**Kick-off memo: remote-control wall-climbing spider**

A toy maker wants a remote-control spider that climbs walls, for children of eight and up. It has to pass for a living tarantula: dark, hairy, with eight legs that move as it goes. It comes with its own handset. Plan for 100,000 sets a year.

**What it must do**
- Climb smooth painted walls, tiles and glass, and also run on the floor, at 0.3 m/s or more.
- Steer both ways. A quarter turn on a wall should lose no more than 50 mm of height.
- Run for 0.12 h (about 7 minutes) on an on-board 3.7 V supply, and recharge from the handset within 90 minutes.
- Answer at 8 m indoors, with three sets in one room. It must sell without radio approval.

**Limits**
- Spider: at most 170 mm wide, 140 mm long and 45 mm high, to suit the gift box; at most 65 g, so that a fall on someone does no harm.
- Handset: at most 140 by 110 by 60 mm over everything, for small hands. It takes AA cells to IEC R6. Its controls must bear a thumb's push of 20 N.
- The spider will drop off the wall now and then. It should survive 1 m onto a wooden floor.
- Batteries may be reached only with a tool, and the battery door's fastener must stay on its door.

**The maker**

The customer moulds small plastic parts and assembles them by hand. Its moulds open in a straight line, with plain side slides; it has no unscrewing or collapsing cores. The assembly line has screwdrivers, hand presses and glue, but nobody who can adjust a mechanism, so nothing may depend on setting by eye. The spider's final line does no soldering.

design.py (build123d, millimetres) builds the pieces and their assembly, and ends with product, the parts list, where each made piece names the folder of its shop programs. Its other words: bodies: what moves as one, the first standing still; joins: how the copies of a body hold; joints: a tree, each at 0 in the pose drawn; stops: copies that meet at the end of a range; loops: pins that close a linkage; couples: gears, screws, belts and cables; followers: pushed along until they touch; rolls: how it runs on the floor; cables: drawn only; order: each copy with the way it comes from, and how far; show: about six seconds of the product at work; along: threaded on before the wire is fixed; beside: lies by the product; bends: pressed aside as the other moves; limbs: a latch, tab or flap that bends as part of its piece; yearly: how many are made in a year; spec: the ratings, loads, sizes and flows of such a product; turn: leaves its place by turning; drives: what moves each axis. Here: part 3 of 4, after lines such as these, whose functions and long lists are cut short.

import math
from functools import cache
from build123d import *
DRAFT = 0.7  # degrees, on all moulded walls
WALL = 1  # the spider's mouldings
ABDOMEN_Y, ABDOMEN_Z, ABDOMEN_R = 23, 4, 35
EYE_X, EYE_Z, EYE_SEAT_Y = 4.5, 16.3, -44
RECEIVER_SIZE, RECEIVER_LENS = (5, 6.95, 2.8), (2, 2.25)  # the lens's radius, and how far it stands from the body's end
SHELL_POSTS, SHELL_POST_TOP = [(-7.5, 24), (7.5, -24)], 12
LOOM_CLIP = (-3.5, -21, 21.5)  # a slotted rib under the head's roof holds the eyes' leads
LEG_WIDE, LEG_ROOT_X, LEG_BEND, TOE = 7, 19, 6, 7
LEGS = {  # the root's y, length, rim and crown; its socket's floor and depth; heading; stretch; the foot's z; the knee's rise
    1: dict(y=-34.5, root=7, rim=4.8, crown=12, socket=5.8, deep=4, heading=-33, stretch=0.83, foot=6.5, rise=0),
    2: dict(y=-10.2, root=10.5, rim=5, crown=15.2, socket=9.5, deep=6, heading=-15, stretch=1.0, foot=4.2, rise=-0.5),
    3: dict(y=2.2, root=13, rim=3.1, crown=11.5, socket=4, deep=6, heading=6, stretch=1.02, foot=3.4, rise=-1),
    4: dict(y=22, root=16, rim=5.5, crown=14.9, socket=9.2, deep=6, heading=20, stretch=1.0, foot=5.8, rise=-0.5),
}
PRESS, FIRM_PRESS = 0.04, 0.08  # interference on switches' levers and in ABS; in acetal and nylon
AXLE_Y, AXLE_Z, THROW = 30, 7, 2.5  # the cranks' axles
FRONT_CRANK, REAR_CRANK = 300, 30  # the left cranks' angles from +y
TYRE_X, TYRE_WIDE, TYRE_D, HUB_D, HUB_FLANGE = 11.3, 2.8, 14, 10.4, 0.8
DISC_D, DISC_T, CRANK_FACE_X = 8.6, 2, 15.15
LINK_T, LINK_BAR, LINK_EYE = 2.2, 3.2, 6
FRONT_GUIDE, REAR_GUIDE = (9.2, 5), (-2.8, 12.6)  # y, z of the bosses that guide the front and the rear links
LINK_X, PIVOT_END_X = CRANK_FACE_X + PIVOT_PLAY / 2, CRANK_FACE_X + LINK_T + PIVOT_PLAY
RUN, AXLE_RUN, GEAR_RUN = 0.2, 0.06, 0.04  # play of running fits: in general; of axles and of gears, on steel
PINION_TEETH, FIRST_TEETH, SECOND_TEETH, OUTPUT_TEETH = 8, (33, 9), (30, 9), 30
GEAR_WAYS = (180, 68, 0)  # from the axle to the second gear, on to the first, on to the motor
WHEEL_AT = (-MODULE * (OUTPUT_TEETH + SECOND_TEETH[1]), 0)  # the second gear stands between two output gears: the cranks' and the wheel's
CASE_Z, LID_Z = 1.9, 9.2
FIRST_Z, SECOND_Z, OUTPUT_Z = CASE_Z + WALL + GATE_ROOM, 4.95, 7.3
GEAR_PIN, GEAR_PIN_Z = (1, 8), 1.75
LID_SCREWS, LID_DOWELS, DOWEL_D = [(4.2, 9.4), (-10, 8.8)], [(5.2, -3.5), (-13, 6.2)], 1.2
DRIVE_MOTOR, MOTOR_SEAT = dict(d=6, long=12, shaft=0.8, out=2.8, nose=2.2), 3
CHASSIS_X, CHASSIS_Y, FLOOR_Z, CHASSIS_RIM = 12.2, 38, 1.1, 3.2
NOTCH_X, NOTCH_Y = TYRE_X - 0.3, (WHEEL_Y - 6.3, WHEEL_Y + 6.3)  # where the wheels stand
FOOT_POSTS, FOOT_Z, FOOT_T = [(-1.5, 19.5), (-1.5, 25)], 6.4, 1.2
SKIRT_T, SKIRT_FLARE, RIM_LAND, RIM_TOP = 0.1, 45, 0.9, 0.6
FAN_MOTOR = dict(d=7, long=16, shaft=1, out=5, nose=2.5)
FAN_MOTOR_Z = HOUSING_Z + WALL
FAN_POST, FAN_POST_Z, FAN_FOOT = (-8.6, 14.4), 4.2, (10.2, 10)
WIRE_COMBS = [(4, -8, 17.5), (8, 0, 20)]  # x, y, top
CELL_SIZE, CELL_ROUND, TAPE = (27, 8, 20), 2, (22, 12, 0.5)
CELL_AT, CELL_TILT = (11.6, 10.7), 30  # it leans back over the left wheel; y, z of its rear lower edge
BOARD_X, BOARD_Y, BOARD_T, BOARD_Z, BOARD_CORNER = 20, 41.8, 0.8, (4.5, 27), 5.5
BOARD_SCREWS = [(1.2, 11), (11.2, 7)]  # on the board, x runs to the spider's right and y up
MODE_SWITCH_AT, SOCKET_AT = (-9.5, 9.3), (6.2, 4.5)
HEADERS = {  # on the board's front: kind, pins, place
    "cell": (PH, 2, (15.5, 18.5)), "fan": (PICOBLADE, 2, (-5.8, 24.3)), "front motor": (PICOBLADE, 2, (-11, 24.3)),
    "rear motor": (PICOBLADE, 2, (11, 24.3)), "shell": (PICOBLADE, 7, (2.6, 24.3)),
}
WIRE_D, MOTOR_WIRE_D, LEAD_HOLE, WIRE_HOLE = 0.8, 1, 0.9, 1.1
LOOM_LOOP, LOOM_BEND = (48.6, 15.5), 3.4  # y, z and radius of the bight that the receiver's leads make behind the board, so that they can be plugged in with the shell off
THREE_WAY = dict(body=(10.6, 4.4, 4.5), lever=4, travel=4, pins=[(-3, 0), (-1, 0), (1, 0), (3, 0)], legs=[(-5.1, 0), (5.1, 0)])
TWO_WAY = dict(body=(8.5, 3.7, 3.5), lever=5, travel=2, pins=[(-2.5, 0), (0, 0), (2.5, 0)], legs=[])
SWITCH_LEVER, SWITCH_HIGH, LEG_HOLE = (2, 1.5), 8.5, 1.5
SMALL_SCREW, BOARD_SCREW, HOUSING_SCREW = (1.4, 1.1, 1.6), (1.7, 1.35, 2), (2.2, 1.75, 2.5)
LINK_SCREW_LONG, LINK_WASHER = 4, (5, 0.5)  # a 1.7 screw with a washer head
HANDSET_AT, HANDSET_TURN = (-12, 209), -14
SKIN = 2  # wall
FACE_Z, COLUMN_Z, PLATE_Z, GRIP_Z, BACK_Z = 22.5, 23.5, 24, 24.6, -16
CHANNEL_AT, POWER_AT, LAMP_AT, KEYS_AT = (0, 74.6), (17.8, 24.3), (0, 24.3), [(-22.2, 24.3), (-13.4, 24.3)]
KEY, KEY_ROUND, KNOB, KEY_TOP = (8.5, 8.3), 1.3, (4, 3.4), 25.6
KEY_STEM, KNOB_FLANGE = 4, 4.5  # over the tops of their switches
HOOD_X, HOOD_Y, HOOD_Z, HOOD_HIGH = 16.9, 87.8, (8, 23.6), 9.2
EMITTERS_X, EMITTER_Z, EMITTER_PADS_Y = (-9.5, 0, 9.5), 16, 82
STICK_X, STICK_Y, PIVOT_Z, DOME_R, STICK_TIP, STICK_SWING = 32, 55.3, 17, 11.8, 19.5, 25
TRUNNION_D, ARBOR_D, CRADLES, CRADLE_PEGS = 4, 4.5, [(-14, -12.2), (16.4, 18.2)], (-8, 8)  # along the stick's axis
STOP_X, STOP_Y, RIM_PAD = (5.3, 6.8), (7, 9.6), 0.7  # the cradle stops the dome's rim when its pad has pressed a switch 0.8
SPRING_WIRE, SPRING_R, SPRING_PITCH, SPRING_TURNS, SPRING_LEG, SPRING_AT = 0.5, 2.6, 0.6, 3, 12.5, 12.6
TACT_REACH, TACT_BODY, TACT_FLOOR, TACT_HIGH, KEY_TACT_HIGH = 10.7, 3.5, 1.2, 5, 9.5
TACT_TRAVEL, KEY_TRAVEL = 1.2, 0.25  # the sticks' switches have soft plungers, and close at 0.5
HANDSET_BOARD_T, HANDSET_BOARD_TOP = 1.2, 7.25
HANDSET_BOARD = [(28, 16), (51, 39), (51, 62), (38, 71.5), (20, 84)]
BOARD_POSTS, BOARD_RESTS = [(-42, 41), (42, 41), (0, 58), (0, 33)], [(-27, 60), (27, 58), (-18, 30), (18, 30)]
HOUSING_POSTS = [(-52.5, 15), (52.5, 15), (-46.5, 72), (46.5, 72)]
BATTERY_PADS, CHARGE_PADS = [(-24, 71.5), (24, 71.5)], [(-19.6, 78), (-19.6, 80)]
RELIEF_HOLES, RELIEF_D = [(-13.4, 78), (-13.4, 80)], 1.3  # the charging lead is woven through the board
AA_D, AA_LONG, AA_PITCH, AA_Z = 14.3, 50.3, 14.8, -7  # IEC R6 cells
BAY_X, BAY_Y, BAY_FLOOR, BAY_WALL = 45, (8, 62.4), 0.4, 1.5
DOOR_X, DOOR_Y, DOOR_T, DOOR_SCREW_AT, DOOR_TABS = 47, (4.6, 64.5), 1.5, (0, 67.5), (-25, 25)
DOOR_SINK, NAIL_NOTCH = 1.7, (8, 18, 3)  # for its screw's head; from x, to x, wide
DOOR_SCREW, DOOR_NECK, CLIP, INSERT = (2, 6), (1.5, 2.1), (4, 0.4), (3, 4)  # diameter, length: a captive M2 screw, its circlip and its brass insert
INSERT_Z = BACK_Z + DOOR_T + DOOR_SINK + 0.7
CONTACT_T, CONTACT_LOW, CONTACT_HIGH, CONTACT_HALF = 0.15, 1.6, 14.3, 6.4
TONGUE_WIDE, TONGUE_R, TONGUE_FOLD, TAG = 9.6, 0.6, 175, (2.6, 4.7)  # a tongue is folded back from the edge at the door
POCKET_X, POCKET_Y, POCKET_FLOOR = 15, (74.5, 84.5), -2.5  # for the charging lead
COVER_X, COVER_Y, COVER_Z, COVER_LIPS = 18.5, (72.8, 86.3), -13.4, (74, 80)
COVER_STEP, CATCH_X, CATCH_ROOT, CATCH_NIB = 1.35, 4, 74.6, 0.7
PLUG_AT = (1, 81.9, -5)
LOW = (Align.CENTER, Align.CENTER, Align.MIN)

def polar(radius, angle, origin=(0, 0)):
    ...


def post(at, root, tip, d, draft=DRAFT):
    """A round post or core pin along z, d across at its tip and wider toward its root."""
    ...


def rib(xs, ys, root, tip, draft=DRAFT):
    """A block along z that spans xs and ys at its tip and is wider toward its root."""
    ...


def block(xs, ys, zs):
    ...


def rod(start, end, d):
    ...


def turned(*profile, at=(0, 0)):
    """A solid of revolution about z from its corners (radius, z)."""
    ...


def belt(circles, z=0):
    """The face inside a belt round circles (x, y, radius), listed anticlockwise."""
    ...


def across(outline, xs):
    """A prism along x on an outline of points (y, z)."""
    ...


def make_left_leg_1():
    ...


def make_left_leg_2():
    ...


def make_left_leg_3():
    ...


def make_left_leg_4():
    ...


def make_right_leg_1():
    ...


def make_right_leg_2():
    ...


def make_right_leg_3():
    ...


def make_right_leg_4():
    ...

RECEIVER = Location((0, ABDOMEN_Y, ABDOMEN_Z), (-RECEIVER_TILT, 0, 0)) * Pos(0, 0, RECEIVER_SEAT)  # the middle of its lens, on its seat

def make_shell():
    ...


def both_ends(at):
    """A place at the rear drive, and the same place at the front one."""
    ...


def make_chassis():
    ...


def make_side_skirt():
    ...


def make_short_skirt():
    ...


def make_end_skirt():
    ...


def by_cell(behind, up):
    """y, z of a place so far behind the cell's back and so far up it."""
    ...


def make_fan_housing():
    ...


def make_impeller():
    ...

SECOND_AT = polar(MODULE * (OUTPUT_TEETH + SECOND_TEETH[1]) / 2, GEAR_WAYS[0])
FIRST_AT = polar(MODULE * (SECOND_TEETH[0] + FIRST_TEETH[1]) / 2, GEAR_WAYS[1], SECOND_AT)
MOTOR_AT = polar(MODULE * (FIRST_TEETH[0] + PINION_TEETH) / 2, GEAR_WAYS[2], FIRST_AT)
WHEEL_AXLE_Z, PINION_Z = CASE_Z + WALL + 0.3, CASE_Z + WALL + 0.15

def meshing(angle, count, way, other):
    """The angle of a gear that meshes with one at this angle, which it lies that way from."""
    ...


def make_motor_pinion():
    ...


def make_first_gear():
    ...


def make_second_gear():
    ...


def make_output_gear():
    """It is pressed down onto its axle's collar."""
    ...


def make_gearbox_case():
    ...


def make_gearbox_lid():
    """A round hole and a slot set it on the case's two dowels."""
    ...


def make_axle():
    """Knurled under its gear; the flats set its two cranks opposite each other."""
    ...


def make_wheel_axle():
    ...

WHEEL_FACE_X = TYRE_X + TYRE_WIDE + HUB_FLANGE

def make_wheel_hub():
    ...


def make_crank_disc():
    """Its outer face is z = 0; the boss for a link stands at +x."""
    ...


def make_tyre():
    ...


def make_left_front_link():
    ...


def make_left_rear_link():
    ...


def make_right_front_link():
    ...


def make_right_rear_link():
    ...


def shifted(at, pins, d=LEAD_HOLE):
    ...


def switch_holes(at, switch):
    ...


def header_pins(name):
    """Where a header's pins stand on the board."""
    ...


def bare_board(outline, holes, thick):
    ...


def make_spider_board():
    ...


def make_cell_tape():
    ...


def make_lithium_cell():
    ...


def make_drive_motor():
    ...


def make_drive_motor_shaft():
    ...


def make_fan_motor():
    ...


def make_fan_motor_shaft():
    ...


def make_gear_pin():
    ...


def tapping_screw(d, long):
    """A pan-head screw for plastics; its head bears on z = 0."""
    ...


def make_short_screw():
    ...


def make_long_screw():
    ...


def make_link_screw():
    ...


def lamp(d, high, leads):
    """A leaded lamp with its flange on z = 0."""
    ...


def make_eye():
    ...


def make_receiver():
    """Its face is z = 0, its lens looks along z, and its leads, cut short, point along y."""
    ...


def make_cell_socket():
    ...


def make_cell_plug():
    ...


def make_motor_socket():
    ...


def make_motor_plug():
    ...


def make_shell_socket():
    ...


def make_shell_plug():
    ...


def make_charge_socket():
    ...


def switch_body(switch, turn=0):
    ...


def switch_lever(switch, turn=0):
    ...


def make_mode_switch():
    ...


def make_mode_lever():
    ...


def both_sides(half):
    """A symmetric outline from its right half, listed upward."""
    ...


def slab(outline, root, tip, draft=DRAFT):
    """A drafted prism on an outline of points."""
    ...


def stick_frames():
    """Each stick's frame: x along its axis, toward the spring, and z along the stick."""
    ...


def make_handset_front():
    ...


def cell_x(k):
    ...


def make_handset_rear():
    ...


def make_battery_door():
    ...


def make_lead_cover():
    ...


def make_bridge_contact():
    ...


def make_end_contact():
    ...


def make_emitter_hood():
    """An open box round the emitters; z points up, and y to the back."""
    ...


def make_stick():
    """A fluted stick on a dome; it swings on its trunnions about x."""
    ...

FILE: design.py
def make_stick_cradle():
    """It stands on the board at z = 0, bears a stick's trunnions and ends its swing."""
    axis = PIVOT_Z - HANDSET_BOARD_TOP
    with BuildPart() as cradle:
        add(block((CRADLES[0][0], CRADLES[1][1]), (-3.5, 3.5), (0, 1.5)))
        for a, b in CRADLES:
            add(slab([(a, -3.5), (b, -3.5), (b, 3.5), (a, 3.5)], 1.5, axis + 1.2))
            with BuildSketch(Plane.YZ.offset(a - 1)):
                add(belt([(0, axis, (TRUNNION_D + RUN) / 2), (0, axis + 4, TRUNNION_D / 2 + 0.3)]))
            extrude(amount=4, mode=Mode.SUBTRACT)
        slope = lambda y: axis - y * math.tan(math.radians(STICK_SWING))
        for xs in (STOP_X, [-x for x in STOP_X]):  # four stops for the dome's rim
            add(block(xs, (-STOP_Y[1], STOP_Y[1]), (0, 1.5)))
            for side in (1, -1):
                under_rim = across([(side * y, z) for y, z in ((5, 1.5), (12, 1.5), (12, slope(12)), (5, slope(5)))], (-9, 9))
                add(slab([(x, side * y) for x, y in zip((xs[0], xs[1], xs[1], xs[0]), (STOP_Y[0], STOP_Y[0], STOP_Y[1], STOP_Y[1]))], 1.5, axis) & under_rim)
        for x in CRADLE_PEGS:
            add(turned((0, 0), (1.18, 0), (1.18, -1.6), (0.9, -2), (0, -2), at=(x, 0)))
        add(post((0, 0), 1.5, 4.4, 3.6))
        add(post((0, 0), 0, 4.4, BOARD_SCREW[1], 0), mode=Mode.SUBTRACT)
    return cradle.part


def make_centring_spring():
    """A torsion spring about z, with a leg to either side."""
    high = SPRING_TURNS * SPRING_PITCH
    with BuildPart() as spring:
        with BuildLine() as path:
            coil = Helix(SPRING_PITCH, high, SPRING_R)
        with BuildSketch(Plane(coil @ 0, z_dir=coil % 0)):
            Circle(SPRING_WIRE / 2)
        sweep(path=path.line, is_frenet=True)
        for end, way in ((0, -1), (1, 1)):
            add(rod(coil @ end, coil @ end + (coil % end) * way * SPRING_LEG, SPRING_WIRE))
    return spring.part


def make_trim_key():
    """It is pressed onto its switch, whose button ends at z = 0; its outer end lies toward -x."""
    top = KEY_TOP - HANDSET_BOARD_TOP - KEY_TACT_HIGH
    x, y = KEY[0] / 2, KEY[1] / 2
    with BuildPart() as key:
        with BuildSketch(Plane.XY.offset(KEY_STEM)) as cap:
            Rectangle(*KEY)
            fillet(cap.vertices().group_by(Axis.X)[0], KEY_ROUND)
        extrude(amount=top - KEY_STEM, taper=DRAFT)
        chamfer(key.faces().sort_by(Axis.Z)[-1].edges(), 0.4)
        add(rib((1.3 - x, 1.9 - x), (-2.3, 2.3), top, top + 0.3, 20))  # a rib for the thumb
        add(block((-x, x), (-y - 1.2, y + 1.2), (KEY_STEM, KEY_STEM + 1)))  # flange that keeps it in the housing
        foot = TACT_BODY + KEY_TRAVEL + 0.2 - KEY_TACT_HIGH  # a hard push ends on the switch's body
        add(post((0, 0), KEY_STEM, foot, 5.7))
        add(post((0, 0), foot, -3, 3.7), mode=Mode.SUBTRACT)
        add(post((0, 0), -3, 0, 3.5 - PRESS, 0), mode=Mode.SUBTRACT)
        add(post((0, 0), 0, top - 1.5, 2.7), mode=Mode.SUBTRACT)
    return key.part


def make_switch_knob():
    """It is pressed onto a slide switch's lever, which ends at z = 0."""
    top = KEY_TOP - 0.6 - HANDSET_BOARD_TOP - SWITCH_HIGH
    x, y = KNOB[0] / 2, KNOB[1] / 2
    with BuildPart() as knob:
        add([slab([(-x, -y), (x, -y), (x, y), (-x, y)], KNOB_FLANGE, end) for end in (-2.8, top)])
        add(block((-x - THREE_WAY["travel"] - 0.5, x + THREE_WAY["travel"] + 0.5), (-y - 0.9, y + 0.9), (KNOB_FLANGE, KNOB_FLANGE + 1)))  # shuts the slot
        with Locations((0, 0, top)):
            with GridLocations(1.1, 0, 3, 1):
                Box(0.45, KNOB[1], 0.6, mode=Mode.SUBTRACT)
        Box(SWITCH_LEVER[0] - PRESS, SWITCH_LEVER[1] - PRESS, 3, align=(Align.CENTER, Align.CENTER, Align.MAX), mode=Mode.SUBTRACT)
    return knob.part


def on_board(frame, x, y):
    """A place on the handset's board, given in a stick's frame."""
    return frame * Pos(x, y, HANDSET_BOARD_TOP - PIVOT_Z)


def stick_switches():
    return [on_board(frame, 0, side * TACT_REACH) for frame in stick_frames() for side in (1, -1)]


def key_switches():
    return [Location((*at, HANDSET_BOARD_TOP), (0, 0, 90)) for at in KEYS_AT]


LAMP_PINS, CRADLE_SCREWS = [(-1.27, 0), (1.27, 0)], [(-STICK_X, STICK_Y), (STICK_X, STICK_Y)]


def handset_board_holes():
    pegs = [tuple(on_board(frame, x, 0).position)[:2] for frame in stick_frames() for x in CRADLE_PEGS]
    lamps = [hole for at in (LAMP_AT, *((x, EMITTER_PADS_Y) for x in EMITTERS_X)) for hole in shifted(at, LAMP_PINS)]
    return [*switch_holes(CHANNEL_AT, THREE_WAY), *switch_holes(POWER_AT, TWO_WAY), *lamps, *shifted((0, 0), RELIEF_HOLES, RELIEF_D), *shifted((0, 0), BATTERY_PADS + CHARGE_PADS, WIRE_HOLE), *shifted((0, 0), pegs, 2.5), *shifted((0, 0), BOARD_POSTS + CRADLE_SCREWS, BOARD_SCREW[2])]


def make_handset_board():
    return bare_board(both_sides(HANDSET_BOARD), handset_board_holes(), HANDSET_BOARD_T)


def make_push_switch():
    with BuildPart() as body:
        Box(6, 6, TACT_BODY, align=LOW)
        add(post((0, 0), 4, TACT_FLOOR, 3.7, 0), mode=Mode.SUBTRACT)
        with GridLocations(7.4, 4.5, 2, 2):
            Box(1.6, 0.7, 0.3, align=LOW)
    return body.part


def make_key_switch():
    return make_push_switch()


def button(high, travel):
    with BuildPart() as stem:
        add(post((0, 0), TACT_FLOOR + travel, high, 3.5, 0))
        chamfer(stem.faces().sort_by(Axis.Z)[-1].edges(), 0.15)
    return stem.part


def make_push_button():
    return button(TACT_HIGH, TACT_TRAVEL)


def make_key_button():
    return button(KEY_TACT_HIGH, KEY_TRAVEL)


def make_channel_switch():
    return switch_body(THREE_WAY)


def make_channel_lever():
    return switch_lever(THREE_WAY)


def make_power_switch():
    return switch_body(TWO_WAY)


def make_power_lever():
    return switch_lever(TWO_WAY)


LAMP_Z, LEAD_END_Z = 18.2, HANDSET_BOARD_TOP - HANDSET_BOARD_T - 1.2


def make_emitter():
    bend = EMITTER_PADS_Y - HOOD_Y + 1
    return lamp(5, 8.6, [((-0.25, 0.25), (bend - 0.25, 0)), ((0, EMITTER_Z - LEAD_END_Z), (bend - 0.25, bend + 0.25))])


def make_status_lamp():
    return lamp(5, 8.6, [((-0.25, 0.25), (LEAD_END_Z - LAMP_Z, 0))])


def make_aa_cell():
    with BuildPart() as cell:
        Cylinder(AA_D / 2, AA_LONG - 1.2, align=LOW)
        chamfer(cell.edges().filter_by(GeomType.CIRCLE), 0.4)
        Cylinder(2.55, AA_LONG, align=LOW)
    return cell.part


def make_charge_plug():
    with BuildPart() as plug:
        add(turned((0, -7), (1.8, -7), (2.5, -5), (2.5, 5), (1.25, 5), (1.25, 12), (0.4, 12), (0.4, 6), (0, 6)))
    return plug.part


def make_board_screw():
    return tapping_screw(BOARD_SCREW[0], 5)


def make_door_screw():
    """A pan-head screw with a neck under its head, which bears on z = 0."""
    (d, long), (neck, neck_long) = DOOR_SCREW, DOOR_NECK
    with BuildPart() as screw:
        add(turned((0, -long), (d / 2 - 0.25, -long), (d / 2, 0.25 - long), (d / 2, -neck_long), (neck / 2, -neck_long), (neck / 2, 0), (d, 0), (d, 0.35 * d), (0.6 * d, 0.8 * d), (0, 0.8 * d)))
        with Locations((0, 0, 0.8 * d)):
            for turn in (0, 90):
                Box(d, 0.22 * d, 0.8 * d, rotation=(0, 0, turn), mode=Mode.SUBTRACT)
    return screw.part


def make_door_clip():
    with BuildPart() as clip:
        with BuildSketch():
            Circle(CLIP[0] / 2)
            Circle(DOOR_NECK[0] / 2, mode=Mode.SUBTRACT)
            Polygon((0, -0.6), (2, -0.8), (2, 0.8), (0, 0.6), align=None, mode=Mode.SUBTRACT)
        extrude(amount=CLIP[1])
    return clip.part


def make_door_insert():
    with BuildPart() as insert:
        Cylinder(INSERT[0] / 2, INSERT[1], align=(Align.CENTER, Align.CENTER, Align.MAX))
        Hole(DOOR_SCREW[0] / 2)
    return insert.part


def make_housing_screw():
    return tapping_screw(HOUSING_SCREW[0], 8)


# Places in the spider

SIDES = {"left": 1, "right": -1}
ENDS = {"front": (-AXLE_Y, FRONT_CRANK, FRONT_GUIDE), "rear": (AXLE_Y, REAR_CRANK, REAR_GUIDE)}
LINKS = [(side, end) for end in ENDS for side in SIDES]
HALF_TURN, FLIP = Rot(0, 0, 180), Rot(180, 0, 0)
LEFT_DRIVE = Location(Plane((0, AXLE_Y, AXLE_Z), x_dir=(0, 1, 0), z_dir=(1, 0, 0)))
DRIVES = [LEFT_DRIVE, HALF_TURN * LEFT_DRIVE]  # the left wheel is at the rear, the right one at the front
CRANKS = [LEFT_DRIVE * Rot(0, 0, REAR_CRANK), DRIVES[1] * Rot(0, 0, -FRONT_CRANK)]
SECOND_ANGLE = meshing(0, OUTPUT_TEETH, GEAR_WAYS[0], SECOND_TEETH[1])
WHEEL_ANGLE = meshing(SECOND_ANGLE, SECOND_TEETH[1], GEAR_WAYS[0], OUTPUT_TEETH)
FIRST_ANGLE = meshing(SECOND_ANGLE, SECOND_TEETH[0], GEAR_WAYS[1], FIRST_TEETH[1])
PINION_ANGLE = meshing(FIRST_ANGLE, FIRST_TEETH[0], GEAR_WAYS[2], PINION_TEETH)
WHEEL_AXLES = [drive * Pos(*WHEEL_AT, 0) for drive in DRIVES]
BOARD = Location(Plane((0, BOARD_Y, 0), x_dir=(-1, 0, 0), z_dir=(0, 1, 0)))
SIDE_SKIRT_AT, SHORT_SKIRT_AT = (Location(Plane((CHASSIS_X, y, CHASSIS_RIM), x_dir=(0, -1, 0), z_dir=(1, 0, 0))) * Rot(SKIRT_FLARE, 0, 0) for y in (NOTCH_Y[0], CHASSIS_Y))
END_SKIRT_AT = Location(Plane((-CHASSIS_X, CHASSIS_Y, CHASSIS_RIM), x_dir=(1, 0, 0), z_dir=(0, 1, 0))) * Rot(SKIRT_FLARE, 0, 0)
CELL = Location((0, *CELL_AT), (-CELL_TILT, 0, 0))
MOTOR_HEADERS = ("rear motor", "front motor", "fan")


def header_at(name):
    return BOARD * Pos(*HEADERS[name][2], 0) * FLIP


def crank_pin(side, end):
    """y and z of a crank pin; the right one stands opposite the left."""
    axle_y, angle, _ = ENDS[end]
    return polar(SIDES[side] * THROW, angle, (axle_y, AXLE_Z))


def link_tilt(side, end):
    """How far a link is turned about its crank pin for its slot to lie on its guide."""
    guide = ENDS[end][2]
    dy, dz = (g - c for g, c in zip(guide, crank_pin(side, end)))
    return math.degrees(math.atan(dz / dy) - math.asin((guide[1] - AXLE_Z) / math.copysign(math.hypot(dy, dz), dy)))


def on_link(side, end, x, y, z=0):
    """A place that moves with a link, given as if its eye lay level on the axle."""
    return Pos(0, *crank_pin(side, end)) * Rot(link_tilt(side, end), 0, 0) * Pos(SIDES[side] * x, y - ENDS[end][0], z - AXLE_Z)

def link_at(side, end):
    return on_link(side, end, LINK_X, ENDS[end][0], AXLE_Z) * Location(Plane.YZ)


def leg_at(side, number):
    return on_link(side, "front" if number % 2 else "rear", LEG_ROOT_X, LEGS[number]["y"])


def link_screw_at(side, place):
    return Pos(SIDES[side] * PIVOT_END_X, *place) * Rot(0, SIDES[side] * 90, 0)


# Places in the handset

HANDSET = Pos(*HANDSET_AT, 0) * Rot(0, 0, HANDSET_TURN) * Rot(90, 0, 0)
CONTACT_Z, BAY_MIDDLE = BAY_FLOOR - 0.4 - CONTACT_HIGH, sum(BAY_Y) / 2  # the contacts end on the round of the bay's floor
CHANNEL_LEVER_AT, POWER_LEVER_AT = (CHANNEL_AT[0] - THREE_WAY["travel"] / 2, CHANNEL_AT[1]), (POWER_AT[0] + TWO_WAY["travel"] / 2, POWER_AT[1])


def in_handset(at, z, turn=(0, 0, 0)):
    return HANDSET * Location((*at, z), turn)


def contact_at(k, upper):
    return HANDSET * Pos(cell_x(k), BAY_Y[upper], CONTACT_Z) * Rot(0, 0, 0 if upper else 180) * Rot(90, 0, 0)


def aa_cell_at(k):
    """The cells lie head to tail; the first has its plus at the top."""
    return in_handset((cell_x(k), BAY_MIDDLE), AA_Z, (90 if k % 2 else -90, 0, 0)) * Pos(0, 0, -AA_LONG / 2)


if __name__ == "__main__":
    chassis, shell, fan_housing, impeller = make_chassis(), make_shell(), make_fan_housing(), make_impeller()
    side_skirt, short_skirt, end_skirt = make_side_skirt(), make_short_skirt(), make_end_skirt()
    left_leg_1, left_leg_2, left_leg_3, left_leg_4 = make_left_leg_1(), make_left_leg_2(), make_left_leg_3(), make_left_leg_4()
    right_leg_1, right_leg_2, right_leg_3, right_leg_4 = make_right_leg_1(), make_right_leg_2(), make_right_leg_3(), make_right_leg_4()
    left_front_link, left_rear_link, right_front_link, right_rear_link = make_left_front_link(), make_left_rear_link(), make_right_front_link(), make_right_rear_link()
    gearbox_case, gearbox_lid, gear_pin, axle = make_gearbox_case(), make_gearbox_lid(), make_gear_pin(), make_axle()
    motor_pinion, first_gear, second_gear, output_gear = make_motor_pinion(), make_first_gear(), make_second_gear(), make_output_gear()
    wheel_axle, wheel_hub, crank_disc, tyre, link_screw = make_wheel_axle(), make_wheel_hub(), make_crank_disc(), make_tyre(), make_link_screw()
    drive_motor, drive_motor_shaft, fan_motor, fan_motor_shaft = make_drive_motor(), make_drive_motor_shaft(), make_fan_motor(), make_fan_motor_shaft()
    spider_board, lithium_cell, cell_tape, eye, receiver = make_spider_board(), make_lithium_cell(), make_cell_tape(), make_eye(), make_receiver()
    charge_socket, mode_switch, mode_lever = make_charge_socket(), make_mode_switch(), make_mode_lever()
    cell_socket, motor_socket, shell_socket = make_cell_socket(), make_motor_socket(), make_shell_socket()
    cell_plug, motor_plug, shell_plug = make_cell_plug(), make_motor_plug(), make_shell_plug()
    short_screw, long_screw, board_screw, housing_screw = make_short_screw(), make_long_screw(), make_board_screw(), make_housing_screw()
    handset_front, handset_rear, handset_board = make_handset_front(), make_handset_rear(), make_handset_board()
    battery_door, lead_cover, emitter_hood = make_battery_door(), make_lead_cover(), make_emitter_hood()
    bridge_contact, end_contact, aa_cell, charge_plug = make_bridge_contact(), make_end_contact(), make_aa_cell(), make_charge_plug()
    stick, stick_cradle, centring_spring = make_stick(), make_stick_cradle(), make_centring_spring()
    push_switch, push_button, key_switch, key_button = make_push_switch(), make_push_button(), make_key_switch(), make_key_button()
    channel_switch, channel_lever, power_switch, power_lever = make_channel_switch(), make_channel_lever(), make_power_switch(), make_power_lever()
    trim_key, switch_knob, emitter, status_lamp = make_trim_key(), make_switch_knob(), make_emitter(), make_status_lamp()
    door_screw, door_clip, door_insert = make_door_screw(), make_door_clip(), make_door_insert()
    knob_z = HANDSET_BOARD_TOP + SWITCH_HIGH

    assembly = Compound(children=[
        Location() * chassis,  # Chassis-1
        Location() * shell,  # Shell-1
        *[Pos(side * EYE_X, EYE_SEAT_Y + 1, EYE_Z) * Rot(90, 0, 0) * eye for side in (1, -1)],  # Eye
        *[place * side_skirt for place in (SIDE_SKIRT_AT, HALF_TURN * SIDE_SKIRT_AT)],  # Side skirt
        *[place * short_skirt for place in (SHORT_SKIRT_AT, HALF_TURN * SHORT_SKIRT_AT)],  # Short skirt
        *[place * end_skirt for place in (END_SKIRT_AT, HALF_TURN * END_SKIRT_AT)],  # End skirt
        Location() * fan_housing,  # Fan housing-1
        Location() * impeller,  # Impeller-1
        Pos(0, 0, FAN_MOTOR_Z) * FLIP * fan_motor,  # Fan motor-1
        Pos(0, 0, FAN_MOTOR_Z) * FLIP * fan_motor_shaft,  # Fan motor shaft-1
        *[drive * gearbox_case for drive in DRIVES],  # Gearbox case
        *[drive * Pos(0, 0, LID_Z) * gearbox_lid for drive in DRIVES],  # Gearbox lid
        *[drive * Pos(*MOTOR_AT, CASE_Z) * drive_motor for drive in DRIVES],  # Drive motor
        *[drive * Pos(*MOTOR_AT, CASE_Z) * drive_motor_shaft for drive in DRIVES],  # Drive motor shaft
        *[drive * Pos(*MOTOR_AT, PINION_Z) * Rot(0, 0, PINION_ANGLE) * motor_pinion for drive in DRIVES],  # Motor pinion
        *[drive * Pos(*FIRST_AT, FIRST_Z) * Rot(0, 0, FIRST_ANGLE) * first_gear for drive in DRIVES],  # First gear
        *[drive * Pos(*SECOND_AT, SECOND_Z) * Rot(0, 0, SECOND_ANGLE) * second_gear for drive in DRIVES],  # Second gear
        *[drive * Location((*at, OUTPUT_Z), (0, 0, angle)) * output_gear for drive in DRIVES for at, angle in ((WHEEL_AT, WHEEL_ANGLE), ((0, 0), 0))],  # Output gear
        *[drive * Pos(*at, GEAR_PIN_Z) * gear_pin for drive in DRIVES for at in (FIRST_AT, SECOND_AT)],  # Gear pin
        *[crank_at * axle for crank_at in CRANKS],  # Axle
        *[crank_at * place * Pos(0, 0, -CRANK_FACE_X) * crank_disc for crank_at in CRANKS for place in (FLIP, HALF_TURN)],  # Crank disc
        *[place * wheel_axle for place in WHEEL_AXLES],  # Wheel axle
        *[place * Pos(0, 0, WHEEL_FACE_X) * FLIP * wheel_hub for place in WHEEL_AXLES],  # Wheel hub
        *[place * Pos(0, 0, TYRE_X) * tyre for place in WHEEL_AXLES],  # Tyre
        link_at("left", "front") * left_front_link,  # Left front link-1
        link_at("left", "rear") * left_rear_link,  # Left rear link-1
        link_at("right", "front") * right_front_link,  # Right front link-1
        link_at("right", "rear") * right_rear_link,  # Right rear link-1
        *[link_screw_at(side, place) * link_screw for side, end in LINKS for place in (crank_pin(side, end), ENDS[end][2])],  # Link screw
        leg_at("left", 1) * left_leg_1,  # Left leg 1-1
        leg_at("left", 2) * left_leg_2,  # Left leg 2-1
        leg_at("left", 3) * left_leg_3,  # Left leg 3-1
        leg_at("left", 4) * left_leg_4,  # Left leg 4-1
        leg_at("right", 1) * right_leg_1,  # Right leg 1-1
        leg_at("right", 2) * right_leg_2,  # Right leg 2-1
        leg_at("right", 3) * right_leg_3,  # Right leg 3-1
        leg_at("right", 4) * right_leg_4,  # Right leg 4-1
        CELL * Pos(0, TAPE[2], CELL_SIZE[2] / 2) * Rot(90, 0, 0) * cell_tape,  # Cell tape-1
        CELL * lithium_cell,  # Lithium cell-1
        BOARD * spider_board,  # Spider board-1
        RECEIVER * receiver,  # Receiver-1
        header_at("cell") * cell_socket,  # Cell socket-1
        header_at("cell") * cell_plug,  # Cell plug-1
        *[header_at(name) * motor_socket for name in MOTOR_HEADERS],  # Motor socket
        *[header_at(name) * motor_plug for name in MOTOR_HEADERS],  # Motor plug
        header_at("shell") * shell_socket,  # Shell socket-1
        header_at("shell") * shell_plug,  # Shell plug-1
        BOARD * Pos(*SOCKET_AT, BOARD_T) * charge_socket,  # Charge socket-1
        BOARD * Pos(*MODE_SWITCH_AT, BOARD_T) * mode_switch,  # Mode switch-1
        BOARD * Pos(*MODE_SWITCH_AT, BOARD_T) * mode_lever,  # Mode lever-1
        *[drive * Pos(*at, LID_Z + WALL) * short_screw for drive in DRIVES for at in LID_SCREWS],  # Lid screw
        *[Pos(*at, FOOT_Z + FOOT_T) * short_screw for foot in FOOT_POSTS for at in both_ends(foot)],  # Foot screw
        *[BOARD * Pos(*at, BOARD_T) * short_screw for at in BOARD_SCREWS],  # Spider board screw
        *[Pos(*at, FAN_POST_Z - WALL) * FLIP * short_screw for at in both_ends(FAN_POST)],  # Fan screw
        *[Pos(*at, SHELL_POST_TOP - WALL) * FLIP * long_screw for at in SHELL_POSTS],  # Shell screw
        HANDSET * handset_rear,  # Handset rear-1
        HANDSET * handset_front,  # Handset front-1
        in_handset((0, 0), HANDSET_BOARD_TOP - HANDSET_BOARD_T) * handset_board,  # Handset board-1
        in_handset((0, HOOD_Y), 0, (-90, 0, 0)) * emitter_hood,  # Emitter hood-1
        *[in_handset((x, HOOD_Y - 1), EMITTER_Z, (-90, 0, 0)) * emitter for x in EMITTERS_X],  # Emitter
        in_handset(LAMP_AT, LAMP_Z) * status_lamp,  # Status lamp-1
        *[HANDSET * frame * stick for frame in stick_frames()],  # Stick
        *[HANDSET * on_board(frame, 0, 0) * stick_cradle for frame in stick_frames()],  # Stick cradle
        *[HANDSET * frame * Pos(SPRING_AT, 0, 0) * Rot(0, 90, 0) * centring_spring for frame in stick_frames()],  # Centring spring
        *[HANDSET * place * push_switch for place in stick_switches()],  # Push switch
        *[HANDSET * place * push_button for place in stick_switches()],  # Push button
        *[HANDSET * place * key_switch for place in key_switches()],  # Key switch
        *[HANDSET * place * key_button for place in key_switches()],  # Key button
        *[in_handset(at, HANDSET_BOARD_TOP + KEY_TACT_HIGH, (0, 0, turn)) * trim_key for at, turn in zip(KEYS_AT, (0, 180))],  # Trim key
        in_handset(CHANNEL_AT, HANDSET_BOARD_TOP) * channel_switch,  # Channel switch-1
        in_handset(CHANNEL_LEVER_AT, HANDSET_BOARD_TOP) * channel_lever,  # Channel lever-1
        in_handset(POWER_AT, HANDSET_BOARD_TOP) * power_switch,  # Power switch-1
        in_handset(POWER_LEVER_AT, HANDSET_BOARD_TOP) * power_lever,  # Power lever-1
        *[in_handset(at, knob_z) * switch_knob for at in (CHANNEL_LEVER_AT, POWER_LEVER_AT)],  # Switch knob
        *[contact_at(k, upper) * bridge_contact for k, upper in ((0.5, 0), (1.5, 1), (2.5, 0), (3.5, 1), (4.5, 0))],  # Bridge contact
        *[contact_at(k, 1) * end_contact for k in (0, 5)],  # End contact
        *[aa_cell_at(k) * aa_cell for k in range(6)],  # AA cell
        in_handset((0, 0), BACK_Z) * battery_door,  # Battery door-1
        in_handset((0, 0), BACK_Z) * lead_cover,  # Lead cover-1
        in_handset(PLUG_AT[:2], PLUG_AT[2], (0, 90, 0)) * charge_plug,  # Charge plug-1
        *[in_handset(at, HANDSET_BOARD_TOP) * board_screw for at in BOARD_POSTS],  # Handset board screw
        *[in_handset(at, HANDSET_BOARD_TOP - HANDSET_BOARD_T, (180, 0, 0)) * board_screw for at in CRADLE_SCREWS],  # Cradle screw
        in_handset(DOOR_SCREW_AT, BACK_Z + DOOR_SINK, (180, 0, 0)) * door_screw,  # Door screw-1
        in_handset(DOOR_SCREW_AT, BACK_Z + DOOR_SINK + DOOR_NECK[1] - CLIP[1]) * door_clip,  # Door clip-1
        in_handset(DOOR_SCREW_AT, INSERT_Z, (180, 0, 0)) * door_insert,  # Door insert-1
        *[in_handset(at, -SKIN, (180, 0, 0)) * housing_screw for at in HOUSING_POSTS],  # Housing screw
    ])


def point(frame, *at):
    return [round(v, 3) for v in (frame * Pos(*at)).position]


def way(frame, *direction):
    return [round(v, 5) for v in (frame * Pos(*direction)).position - frame.position]


def copies(name, *numbers):
    return [f"{name}-{n}" for n in numbers]


def made(material, finish, *names, **words):
    return {name: {"folder": name.lower().replace(" ", "_"), "material": material, "finish": finish, **words} for name in names}


def put(names, direction, travel=25):
    return {"put": names, "from": direction, "travel": travel}


def wire(colour, *stations, d=WIRE_D, body="chassis", frame=Location()):
    """A lead through (place, direction) stations."""
    return {"d": d, "finish": f"{colour} plastic", "through": [[body, point(frame, *at), way(frame, *along)] for at, along in stations]}


X, Y, Z = [1, 0, 0], [0, 1, 0], [0, 0, 1]
MINUS_X, MINUS_Y, MINUS_Z = [-1, 0, 0], [0, -1, 0], [0, 0, -1]
HANDSET_RIGHT, HANDSET_FRONT, HANDSET_BACK = way(HANDSET, *X), way(HANDSET, *Z), way(HANDSET, *MINUS_Z)
FLOCK = "black felt"  # the flock goes on as a sprayed coat
BLACK, PALE = "#232326 plastic", "#e4dfd3 plastic"
LEG_NAMES = [f"{side} leg {number}" for side in ("Left", "Right") for number in LEGS]
WHEELS = list(enumerate(SIDES, 1))  # the number of each drive's copies, and its side
SOCKETS = [*copies("Motor socket", 1, 2, 3), "Cell socket-1", "Shell socket-1"]
DRIVE_MOTOR_NAME, FAN_MOTOR_NAME = "coreless motor 6 x 12, knurled shaft 0.8, 3.7 V, 48000 rpm, 0.6 A", "coreless motor 7 x 16, knurled shaft 1, 3.7 V, 46000 rpm, 1.1 A"


def link_legs(side, end):
    return [f"{side.title()} leg {number}-1" for number in ((1, 3) if end == "front" else (2, 4))]


def link_copy(side, end):
    return f"{side.title()} {end} link-1"


def link_screws(side, end):
    """The screws in the crank and in the guide."""
    k = 2 * LINKS.index((side, end))
    return copies("Link screw", k + 1, k + 2)


def end_of(side):
    """The end at which that side's drive stands."""
    return "front" if side == "right" else "rear"


def drive_steps(n):
    """One drive is built on its case."""
    out, back = way(DRIVES[n - 1], *Z), way(DRIVES[n - 1], *MINUS_Z)
    return [
        {"put": [f"Gearbox case-{n}"]},
        put([f"Drive motor-{n}", f"Drive motor shaft-{n}"], back),
        put([f"Motor pinion-{n}"], out),
        put(copies("Gear pin", 2 * n - 1, 2 * n), out),
        put([f"First gear-{n}"], out),
        put([f"Second gear-{n}"], out),
        {"group": f"wheel axle {n}", "steps": [{"put": [f"Wheel axle-{n}"]}, put([f"Output gear-{2 * n - 1}"], out)]},
        put([f"@wheel axle {n}"], out),
        {"group": f"axle {n}", "steps": [{"put": [f"Axle-{n}"]}, put([f"Output gear-{2 * n}"], out)]},
        put([f"@axle {n}"], out, 35),
        put([f"Gearbox lid-{n}"], out),
        put(copies("Lid screw", 2 * n - 1, 2 * n), out),
        {"group": f"wheel {n}", "steps": [{"put": [f"Wheel hub-{n}"]}, put([f"Tyre-{n}"], back)]},
        put([f"@wheel {n}"], out),
        put([f"Crank disc-{2 * n - 1}"], out),
        put([f"Crank disc-{2 * n}"], back),
    ]


def link_steps(side):
    """Both links go on from the side and are screwed while they are bare; the legs are glued on after."""
    out = [SIDES[side], 0, 0]
    return [
        *[put([link_copy(side, end)], out) for end in ENDS],
        put([screw for end in ENDS for screw in link_screws(side, end)], out),
        *[put([leg], out) for end in ENDS for leg in link_legs(side, end)],
    ]


def slide(name, on, at, axis, travel, **words):
    return {"name": name, "type": "slide", "on": on, "moves": name, "at": at, "axis": axis, "range": travel, **words}


def hinge(name, on, at, axis, **words):
    return {"name": name, "type": "hinge", "on": on, "moves": name, "at": at, "axis": axis, **words}


STICKS = list(zip((1, 2), ("drive stick", "steering stick"), [HANDSET * frame for frame in stick_frames()]))
BUTTONS = list(zip((1, 2, 3, 4), ("reverse button", "forward button", "right button", "left button"), [HANDSET * place for place in stick_switches()]))
KEYS = list(zip((1, 2), ("left key", "right key"), [HANDSET * place for place in key_switches()]))


def spider_leads():
    """Leads from the cell, the motors, the eyes and the receiver to their plugs; those from the front run through the waist and over the cell."""
    motor_y, motor_z, motor_end = AXLE_Y + MOTOR_AT[0], AXLE_Z + MOTOR_AT[1] + 1, DRIVE_MOTOR["long"] - CASE_Z
    eye_end, can_end, clip_x, clip_y, clip_z = EYE_SEAT_Y + 2.6, FAN_MOTOR_Z + FAN_MOTOR["long"], *LOOM_CLIP
    up_cell = way(CELL, *Z)
    corner = lambda off, angle: by_cell(*polar(CELL_ROUND + off, angle, (CELL_ROUND - CELL_SIZE[1], CELL_SIZE[2] - CELL_ROUND)))
    over_cell = lambda x, off=0.8: [((x, *corner(off, angle)), (0, *polar(1, angle - 90 - CELL_TILT))) for angle in (180, 135, 90)]
    into = lambda name, k: ((-header_pins(name)[k][0], BOARD_Y - HEADERS[name][0]["mated"], HEADERS[name][2][1]), Y)
    leads = []
    for k, colour in enumerate(("red", "black")):
        step = 1.2 * k
        combs = [((x, y, z - 2.4 + 1.1 * k), Y) for x, y, z in WIRE_COMBS]
        routes = {
            "cell": [((-11 - step, *by_cell(-2.5, CELL_SIZE[2])), up_cell), ((-12.6 - step, 24.5, 29), (-0.3, 1, -0.9)), ((-14 - 1.7 * step, 29.5, 22), (0, 0.4, -1))],
            "rear motor": [((-motor_end, motor_y - 1.2 + 2.4 * k, motor_z), MINUS_X), ((-motor_end - 2.6, motor_y - 2 + 1.6 * k, motor_z + 3), (0.1, -0.2, 1)), ((-10 - step, 31 + k / 2, 21), Z)],
            "fan": [((1.2 - 2 * step, 1.5, can_end), Z), ((4.4 - 1.6 * step, 5, 27.4 + k / 2), (0.5, 1, 0.3)), *over_cell(6.4 - step)[1:]],
            "front motor": [((motor_end, -motor_y - 1.2 + 2.4 * k, motor_z), X), ((motor_end + 2.8, -motor_y - 0.7 + 2 * k, motor_z + 2.6), Z), ((8, -motor_y + 1.6 * k, 18.6), MINUS_X), ((2 + step, -24, 17.4), Y), *combs, *over_cell(10.6 - step)],
        }
        leads += [wire(colour, *stations, into(name, k), d=MOTOR_WIRE_D) for name, stations in routes.items()]
    # the shell's loom: each eye's two leads, then the receiver's three
    for k, (x, colour) in enumerate(zip((EYE_X + 1.27, EYE_X - 1.27, 1.27 - EYE_X, -1.27 - EYE_X), ("black", "red", "black", "red"))):
        clip = (clip_x + (0.5 - k // 2) * WIRE_D * 1.05, clip_y, clip_z + 1 + k % 2)
        leads.append(wire(colour, ((x, eye_end, EYE_Z), (0, 1, 0.6)), (((x + clip[0]) / 2, -33, 21.2 + k % 2), (clip[0] - x, 14, 3)), (clip, Y), ((-5 - k, -8, 18.6), (-0.1, 1, 0)), ((-5.8 - k, 1, 21), (0, 1, 0.7)), *over_cell(1 - 1.1 * k, 2)[1:], into("shell", k)))
    for k, colour in enumerate(("white", "black", "red")):
        end = point(RECEIVER, 2.54 * (1 - k), RECEIVER_SIZE[1] - RECEIVER_LENS[1] + 2, 1.1 - RECEIVER_SIZE[2])
        x = -header_pins("shell")[4 + k][0]
        under_roof = ((end[0], *polar(ABDOMEN_R - 2.5 * WALL, 45, (ABDOMEN_Y, ABDOMEN_Z))), (0, 1, -1))
        bight = [((end[0], *polar(LOOM_BEND, angle, LOOM_LOOP)), (0, *polar(1, angle - 90))) for angle in (0, -90, -180)]
        over_board = [((end[0], LOOM_LOOP[0] - LOOM_BEND, BOARD_Z[1] - 3), Z), (((end[0] + x) / 2, end[1] + 1, BOARD_Z[1] + 3), (-0.4, -1, 0)), ((x, 35.3, BOARD_Z[1] + 3), MINUS_Y)]
        leads.append(wire(colour, (end, way(RECEIVER, *Y)), under_roof, *bight, *over_board, ((x, 32.5, 27.2), MINUS_Z), into("shell", 4 + k)))
    return leads


def handset_leads():
    """The two leads from the cells, and the charging lead, which is woven through the board and lies looped in its pocket."""
    under, tag = HANDSET_BOARD_TOP - HANDSET_BOARD_T, CONTACT_Z + CONTACT_HIGH + TAG[1] - 1.3
    leads = []
    for k, colour in enumerate(("red", "black")):
        side, (x, y), pad, step = 2 * k - 1, RELIEF_HOLES[k], CHARGE_PADS[k], 1.2 * k
        leads.append(wire(colour, ((side * cell_x(5), BAY_Y[1], tag), Y), ((side * 29, BATTERY_PADS[k][1], tag - 1.5), (-side, 0, 0)), ((*BATTERY_PADS[k], under), Z), d=1, frame=HANDSET))
        loop = [((-7, 76.5, step - 12), X), ((8, 76.5, step - 12), X), ((11.5, 80, step - 12), Y), ((8, 83.3, step - 12), MINUS_X), ((-8, 83.3 - step, -12), MINUS_X), ((-11.5, 82.8 - step, -8.5), Z)]
        plug = (PLUG_AT[0] - 7, PLUG_AT[1] + 0.6 - step, PLUG_AT[2])
        weave = [((*pad, HANDSET_BOARD_TOP), Z), (((x + pad[0]) / 2, y, HANDSET_BOARD_TOP + (x - pad[0]) / 2), X), ((x, y, HANDSET_BOARD_TOP), MINUS_Z)]
        leads.append(wire("black", *weave, ((x, y, under - 0.3), MINUS_Z), ((x + 1.2, 79 + step, POCKET_FLOOR - 1), MINUS_Z), *loop, (plug, X), d=1, frame=HANDSET))
    return leads


product = {
    "name": "Remote-control wall-climbing spider",
    "yearly": 100000,
    "pieces": {
        **made("ABS", FLOCK, "Shell"),
        **made("PA6", FLOCK, *LEG_NAMES),
        **made("ABS", BLACK, "Chassis", "Fan housing"),
        **made("PA6", BLACK, "Impeller", *(f"{side.title()} {end} link" for side, end in LINKS)),
        **made("acetal (POM)", PALE, "Second gear", "Wheel hub", "Crank disc"),
        **made("acetal (POM)", BLACK, "Gearbox case", "Gearbox lid", "Stick cradle"),
        **made("PA6", PALE, "Motor pinion", "First gear", "Output gear"),
        **made("silicone", "#d8d4cb rubber", "Tyre"),
        **made("fabric", "white fabric", "Side skirt", "Short skirt", "End skirt"),
        **made("foam", "white foam", "Cell tape"),
        **made("cold-heading steel C10C", "nickel", "Axle", "Wheel axle"),
        **made("FR4", "green", "Spider board", "Handset board"),
        **made("ABS", BLACK, "Handset front", "Handset rear", "Battery door", "Lead cover", "Emitter hood", "Stick", "Trim key", "Switch knob"),
        **made("spring steel", "nickel", "Bridge contact", "End contact", flexible=True),
        **made("spring steel", "steel", "Centring spring", flexible=True),
        "Drive motor": {"bought": DRIVE_MOTOR_NAME, "finish": "nickel", "material": "steel", "grams": 1.35},
        "Drive motor shaft": {"bought": DRIVE_MOTOR_NAME, "finish": "steel", "material": "steel", "grams": 0.05},
        "Fan motor": {"bought": FAN_MOTOR_NAME, "finish": "nickel", "material": "steel", "grams": 2.5},
        "Fan motor shaft": {"bought": FAN_MOTOR_NAME, "finish": "steel", "material": "steel", "grams": 0.15},
        "Lithium cell": {"bought": "lithium pouch cell 802025, 3.7 V, 0.3 Ah, 20C, with protection board and series PTC thermistor, two leads", "finish": "aluminium", "grams": 8},
        "Eye": {"bought": "LED 3 mm, red, water clear, 2 V, 10 mA", "finish": "clear", "grams": 0.1},
        "Receiver": {"bought": "infrared receiver TSOP38238, 38 kHz, 2.5 to 5.5 V", "finish": "black plastic", "grams": 0.3},
        "Charge socket": {"bought": "DC board socket 2.5 x 0.7, 5 V, 0.5 A", "finish": "black plastic", "grams": 0.3},
        "Cell socket": {"bought": "header JST B2B-PH-K, 2 pins, 2 A", "finish": "white plastic", "grams": 0.15},
        "Cell plug": {"bought": "crimp plug JST PHR-2, 2 A", "finish": "white plastic", "grams": 0.1},
        "Motor socket": {"bought": "header Molex PicoBlade 53047-0210, 2 pins, 1 A", "finish": "white plastic", "grams": 0.06},
        "Motor plug": {"bought": "crimp plug Molex PicoBlade 51021-0200, 1 A", "finish": "white plastic", "grams": 0.04},
        "Shell socket": {"bought": "header Molex PicoBlade 53047-0710, 7 pins, 1 A", "finish": "white plastic", "grams": 0.16},
        "Shell plug": {"bought": "crimp plug Molex PicoBlade 51021-0700, 1 A", "finish": "white plastic", "grams": 0.12},
        **{name: {"bought": "slide switch SP3T, 3 positions, 10.6 x 4.4, 2 mm travel, lever 4, right angle, 0.1 A", "finish": finish, "grams": grams} for name, finish, grams in (("Mode switch", "nickel", 0.46), ("Mode lever", "black plastic", 0.05))},
        **{name: {"bought": "slide switch SP3T, 3 positions, 10.6 x 4.4, 2 mm travel, lever 4, 0.1 A", "finish": finish, "grams": grams} for name, finish, grams in (("Channel switch", "nickel", 0.46), ("Channel lever", "black plastic", 0.05))},
        **{name: {"bought": "slide switch SPDT, 8.5 x 3.7, 2 mm travel, lever 5, 0.5 A", "finish": finish, "grams": grams} for name, finish, grams in (("Power switch", "nickel", 0.35), ("Power lever", "black plastic", 0.05))},
        **{name: {"bought": "tact switch 6 x 6 x 5, soft plunger, closes at 0.5, travel 1.2, surface mount, 50 mA", "finish": "black plastic", "grams": grams} for name, grams in (("Push switch", 0.2), ("Push button", 0.04))},
        **{name: {"bought": "tact switch 6 x 6 x 9.5, surface mount, 50 mA", "finish": "black plastic", "grams": grams} for name, grams in (("Key switch", 0.2), ("Key button", 0.09))},
        "Emitter": {"bought": "infrared LED 5 mm, 940 nm, 1.3 V, 100 mA", "finish": "clear", "grams": 0.3},
        "Status lamp": {"bought": "LED 5 mm, red, water clear, 2 V, 10 mA", "finish": "clear", "grams": 0.3},
        "Charge plug": {"bought": "DC plug 2.5 x 0.7, moulded on its lead, 5 V, 0.5 A", "finish": "black plastic", "grams": 0.6},
        "AA cell": {"bought": "CELL AA", "grams": 23},
        "Gear pin": {"bought": "ISO2338 1x8"},
        **{name: {"bought": "TAPPING 1.4x4"} for name in ("Lid screw", "Foot screw", "Fan screw", "Spider board screw")},
        "Shell screw": {"bought": "TAPPING 1.4x5"},
        "Link screw": {
            "bought": "washer-head tapping screw PWA 1.7 x 4, head 5, cross recess", "finish": "blackened steel", "material": "steel", "grams": 0.16,
            "threads": [{"male": True, "d": BOARD_SCREW[0], "pitch": -0.64, "from": [0, 0, 0], "to": [0, 0, -LINK_SCREW_LONG]}],
        },
        **{name: {"bought": "TAPPING 1.7x5"} for name in ("Handset board screw", "Cradle screw")},
        "Door screw": {
            "bought": "captive pan-head screw M2 x 6, neck 1.5, cross recess", "finish": "nickel", "material": "steel", "grams": 0.22,
            "threads": [{"male": True, "d": DOOR_SCREW[0], "pitch": 0.4, "from": [0, 0, -DOOR_NECK[1]], "to": [0, 0, -DOOR_SCREW[1]]}],
        },
        "Door clip": {"bought": "DIN6799 1.5"},
        "Door insert": {"bought": "INSERT M2x4"},
        "Housing screw": {"bought": "TAPPING 2.2x8"},
    },
    "bodies": {
        "chassis": ["Chassis-1"],
        **{f"{side} wheel": [f"Wheel axle-{n}", f"Output gear-{2 * n - 1}", f"Wheel hub-{n}", f"Tyre-{n}"] for n, side in WHEELS},
        **{f"{end_of(side)} cranks": [f"Axle-{n}", f"Output gear-{2 * n}", *copies("Crank disc", 2 * n - 1, 2 * n), *(link_screws(hand, end_of(side))[0] for hand in SIDES)] for n, side in WHEELS},
        **{f"{side} second gear": [f"Second gear-{n}"] for n, side in WHEELS},
        **{f"{side} first gear": [f"First gear-{n}"] for n, side in WHEELS},
        **{f"{side} rotor": [f"Drive motor shaft-{n}", f"Motor pinion-{n}"] for n, side in WHEELS},
        **{f"{side} {end} legs": [link_copy(side, end), *link_legs(side, end)] for side, end in LINKS},
        "fan": ["Impeller-1", "Fan motor shaft-1"],
        "mode lever": ["Mode lever-1"],
        **{name: [f"Stick-{n}"] for n, name, _ in STICKS},
        **{name: [f"Push button-{n}"] for n, name, _ in BUTTONS},
        **{name: [f"Key button-{n}", f"Trim key-{n}"] for n, name, _ in KEYS},
        "channel knob": ["Channel lever-1", "Switch knob-1"],
        "power knob": ["Power lever-1", "Switch knob-2"],
        "lead cover": ["Lead cover-1"],
    },
    "joins": [
        *[[f"{name} skirt-{n}", "Chassis-1", "glue"] for name in ("Side", "Short", "End") for n in (1, 2)],
        *[[name, "Shell-1", "glue"] for name in (*copies("Eye", 1, 2), "Receiver-1")],
        ["Cell tape-1", "Fan housing-1", "glue"],
        ["Lithium cell-1", "Cell tape-1", "glue"],
        ["Fan motor-1", "Fan housing-1", "press"],
        ["Fan motor-1", "Fan housing-1", "snap"],
        ["Impeller-1", "Fan motor shaft-1", "press"],
        *[[f"Drive motor-{n}", f"Gearbox case-{n}", "press"] for n, _ in WHEELS],
        *[[f"Motor pinion-{n}", f"Drive motor shaft-{n}", "press"] for n, _ in WHEELS],
        *[[pin, f"Gearbox case-{n}", "press"] for n, _ in WHEELS for pin in copies("Gear pin", 2 * n - 1, 2 * n)],
        *[[name, f"Axle-{n}", "press"] for n, _ in WHEELS for name in (f"Output gear-{2 * n}", *copies("Crank disc", 2 * n - 1, 2 * n))],
        *[[name, f"Wheel axle-{n}", "press"] for n, _ in WHEELS for name in (f"Output gear-{2 * n - 1}", f"Wheel hub-{n}")],
        *[[f"Tyre-{n}", f"Wheel hub-{n}", "press"] for n, _ in WHEELS],
        *[[name, link_copy(*link), "glue"] for link in LINKS for name in link_legs(*link)],
        *[[name, "Spider board-1", "solder"] for name in (*SOCKETS, "Charge socket-1", "Mode switch-1")],
        *[[name.replace("socket", "plug"), name, "press"] for name in SOCKETS],
        *[[name, "Handset board-1", "solder"] for name in (*copies("Emitter", 1, 2, 3), *copies("Push switch", 1, 2, 3, 4), *copies("Key switch", 1, 2), "Status lamp-1", "Channel switch-1", "Power switch-1")],
        *[[f"Trim key-{n}", f"Key button-{n}", "press"] for n in (1, 2)],
        ["Door insert-1", "Handset rear-1", "press"],
        ["Door clip-1", "Door screw-1", "snap"],
        ["Switch knob-1", "Channel lever-1", "press"],
        ["Switch knob-2", "Power lever-1", "press"],
    ],

    "joints": [
        *[hinge(f"{side} wheel", "chassis", point(WHEEL_AXLES[n - 1], 0, 0, OUTPUT_Z), X) for n, side in WHEELS],
        *[hinge(f"{end_of(side)} cranks", "chassis", point(DRIVES[n - 1], 0, 0, 0), X) for n, side in WHEELS],
        *[hinge(f"{side} {name}", "chassis", point(DRIVES[n - 1], *at, SECOND_Z), X) for n, side in WHEELS for name, at in (("second gear", SECOND_AT), ("first gear", FIRST_AT), ("rotor", MOTOR_AT))],
        *[hinge(f"{side} {end} legs", f"{end} cranks", [SIDES[side] * (LINK_X + LINK_T / 2), *crank_pin(side, end)], X) for side, end in LINKS],
        hinge("fan", "chassis", [0, 0, FAN_MOTOR_Z], Z),
        slide("mode lever", "chassis", point(BOARD, *MODE_SWITCH_AT, BOARD_T), X, [-THREE_WAY["travel"] / 2, THREE_WAY["travel"] / 2]),
        *[hinge(name, "chassis", point(frame, 0, 0, 0), way(frame, *X), range=[-STICK_SWING, STICK_SWING]) for _, name, frame in STICKS],
        *[slide(name, "chassis", point(frame, 0, 0, 0), HANDSET_FRONT, [-travel, 0]) for switches, travel in ((BUTTONS, TACT_TRAVEL), (KEYS, KEY_TRAVEL)) for _, name, frame in switches],
        slide("channel knob", "chassis", point(HANDSET, *CHANNEL_AT, HANDSET_BOARD_TOP), HANDSET_RIGHT, [0, THREE_WAY["travel"]]),
        slide("power knob", "chassis", point(HANDSET, *POWER_AT, HANDSET_BOARD_TOP), HANDSET_RIGHT, [-TWO_WAY["travel"], 0]),
        slide("lead cover", "chassis", point(HANDSET, 0, COVER_Y[0], BACK_Z), Z, [0, 18], comes_out=True, after={"cover catch": -4.5}),  # the slide itself bends the catch aside
    ],
    "loops": [
        {"type": "slot", "between": [f"{side} {end} legs", "chassis"], "at": [SIDES[side] * (LINK_X + LINK_T / 2), *ENDS[end][2]], "axis": X, "along": way(link_at(side, end), *X)} for side, end in LINKS
    ],
    "couples": [
        *[{"follows": f"{side} second gear", "drive": f"{side} wheel", "ratio": -OUTPUT_TEETH / SECOND_TEETH[1], "between": [f"Second gear-{n}", f"Output gear-{2 * n - 1}"]} for n, side in WHEELS],
        *[{"follows": f"{end_of(side)} cranks", "drive": f"{side} second gear", "ratio": -SECOND_TEETH[1] / OUTPUT_TEETH, "between": [f"Output gear-{2 * n}", f"Second gear-{n}"]} for n, side in WHEELS],
        *[{"follows": f"{side} first gear", "drive": f"{side} second gear", "ratio": -SECOND_TEETH[0] / FIRST_TEETH[1], "between": [f"First gear-{n}", f"Second gear-{n}"]} for n, side in WHEELS],
        *[{"follows": f"{side} rotor", "drive": f"{side} first gear", "ratio": -FIRST_TEETH[0] / PINION_TEETH, "between": [f"Motor pinion-{n}", f"First gear-{n}"]} for n, side in WHEELS],
    ],
    "limbs": [{"name": "cover catch", "of": "Lead cover-1", "box": [[-CATCH_X - 0.3, CATCH_ROOT + 0.2, 0], [CATCH_X + 0.3, COVER_Y[1] + 0.5, 4]], "at": point(HANDSET, 0, CATCH_ROOT, BACK_Z + 1.9), "axis": HANDSET_RIGHT, "range": [-4.5, 0]}],
    "followers": [{"joint": name, "between": [f"Push button-{n}", f"Stick-{(n + 1) // 2}"], "toward": 1} for n, name, _ in BUTTONS],
    "stops": [{"joint": name, "at": at, "between": [f"Stick-{n}", f"Stick cradle-{n}"]} for n, name, _ in STICKS for at in (STICK_SWING, -STICK_SWING)],
    "bends": [[f"Centring spring-{n}", f"Stick-{n}"] for n in (1, 2)],
    # The fan holds about 900 Pa under 2,400 mm2, nearly four times the weight. Climbing asks 3 mN m of each wheel, and a turn on the wall 7.
    # The wheels are geared 45.8 to 1 and pulsed at 200 kHz, from half duty up, for 500 rpm; 0.5 A gives 10 mN m, and the bridge chops a blocked motor so that it stalls unharmed.
    # On a wall the controller brakes the inner wheel to turn left and backs it to turn right, as the wheels are staggered; on the floor it spins on the spot.
    "drives": [
        *[{"joint": f"{side} wheel", "by": [f"Drive motor-{n}", f"Drive motor shaft-{n}"], "rated": 0.008, "peak": 0.01, "speed": 3000} for n, side in WHEELS],
        {"joint": "fan", "by": ["Fan motor-1", "Fan motor shaft-1"], "rated": 0.0005, "peak": 0.0015, "speed": 222000},
    ],
    "rolls": {"along": MINUS_Y, "wheels": [[f"{side} wheel", f"Tyre-{n}"] for n, side in WHEELS]},
    "beside": ["Handset rear-1"],  # the whole handset stands apart; its other pieces are built on this one
    # Supply rails
    #   Spider, 3.7 V from the lithium cell, 1.2 A when climbing and 2 A with every motor at its limit; the cell's plug goes on J1.
    #     Fan motor, 0.75 A, rated 1.1 A: transistor Q1 with its flyback diode, plug on J2.
    #     Left and right drive motors, 0.2 A each, rated 0.6 A: dual bridge U4 with dead time and pull-downs, which chops peaks at 0.75 A; plugs on J3 and J4.
    #     Eyes, 8 mA each, on outputs of controller U1, and the receiver, on an input: the shell's loom, with one plug.
    #     The mode switch feeds U1 and wakes U4; off, the bridge sleeps and the fan's gate is held low.
    #   Spider, 5 V and 0.3 A from socket J5: charger U2 fills the cell, and stops when it is full.
    #   Handset, 9 V from six AA cells, 0.4 A at most: one lead from each end contact to J1, then diode D5, fuse F1 and the power switch.
    #     Emitters, 80 mA in pulses: transistor Q1. Regulator U2 gives 5 V to controller, lamp and the charging lead on J2.
    #     The controller reads the charging current on R4, and blinks the lamp while it flows.
    "cables": [*spider_leads(), *handset_leads()],
    "order": [
        {"put": ["Chassis-1"]},
        *[put([f"{name} skirt-{n}"], side) for name, sides in (("Side", (X, MINUS_X)), ("Short", (X, MINUS_X)), ("End", (Y, MINUS_Y))) for n, side in enumerate(sides, 1)],
        *[step for n, side in WHEELS for step in ({"group": f"{side} drive", "steps": drive_steps(n)}, put([f"@{side} drive"], Z))],
        put(copies("Foot screw", 1, 2, 3, 4), Z),
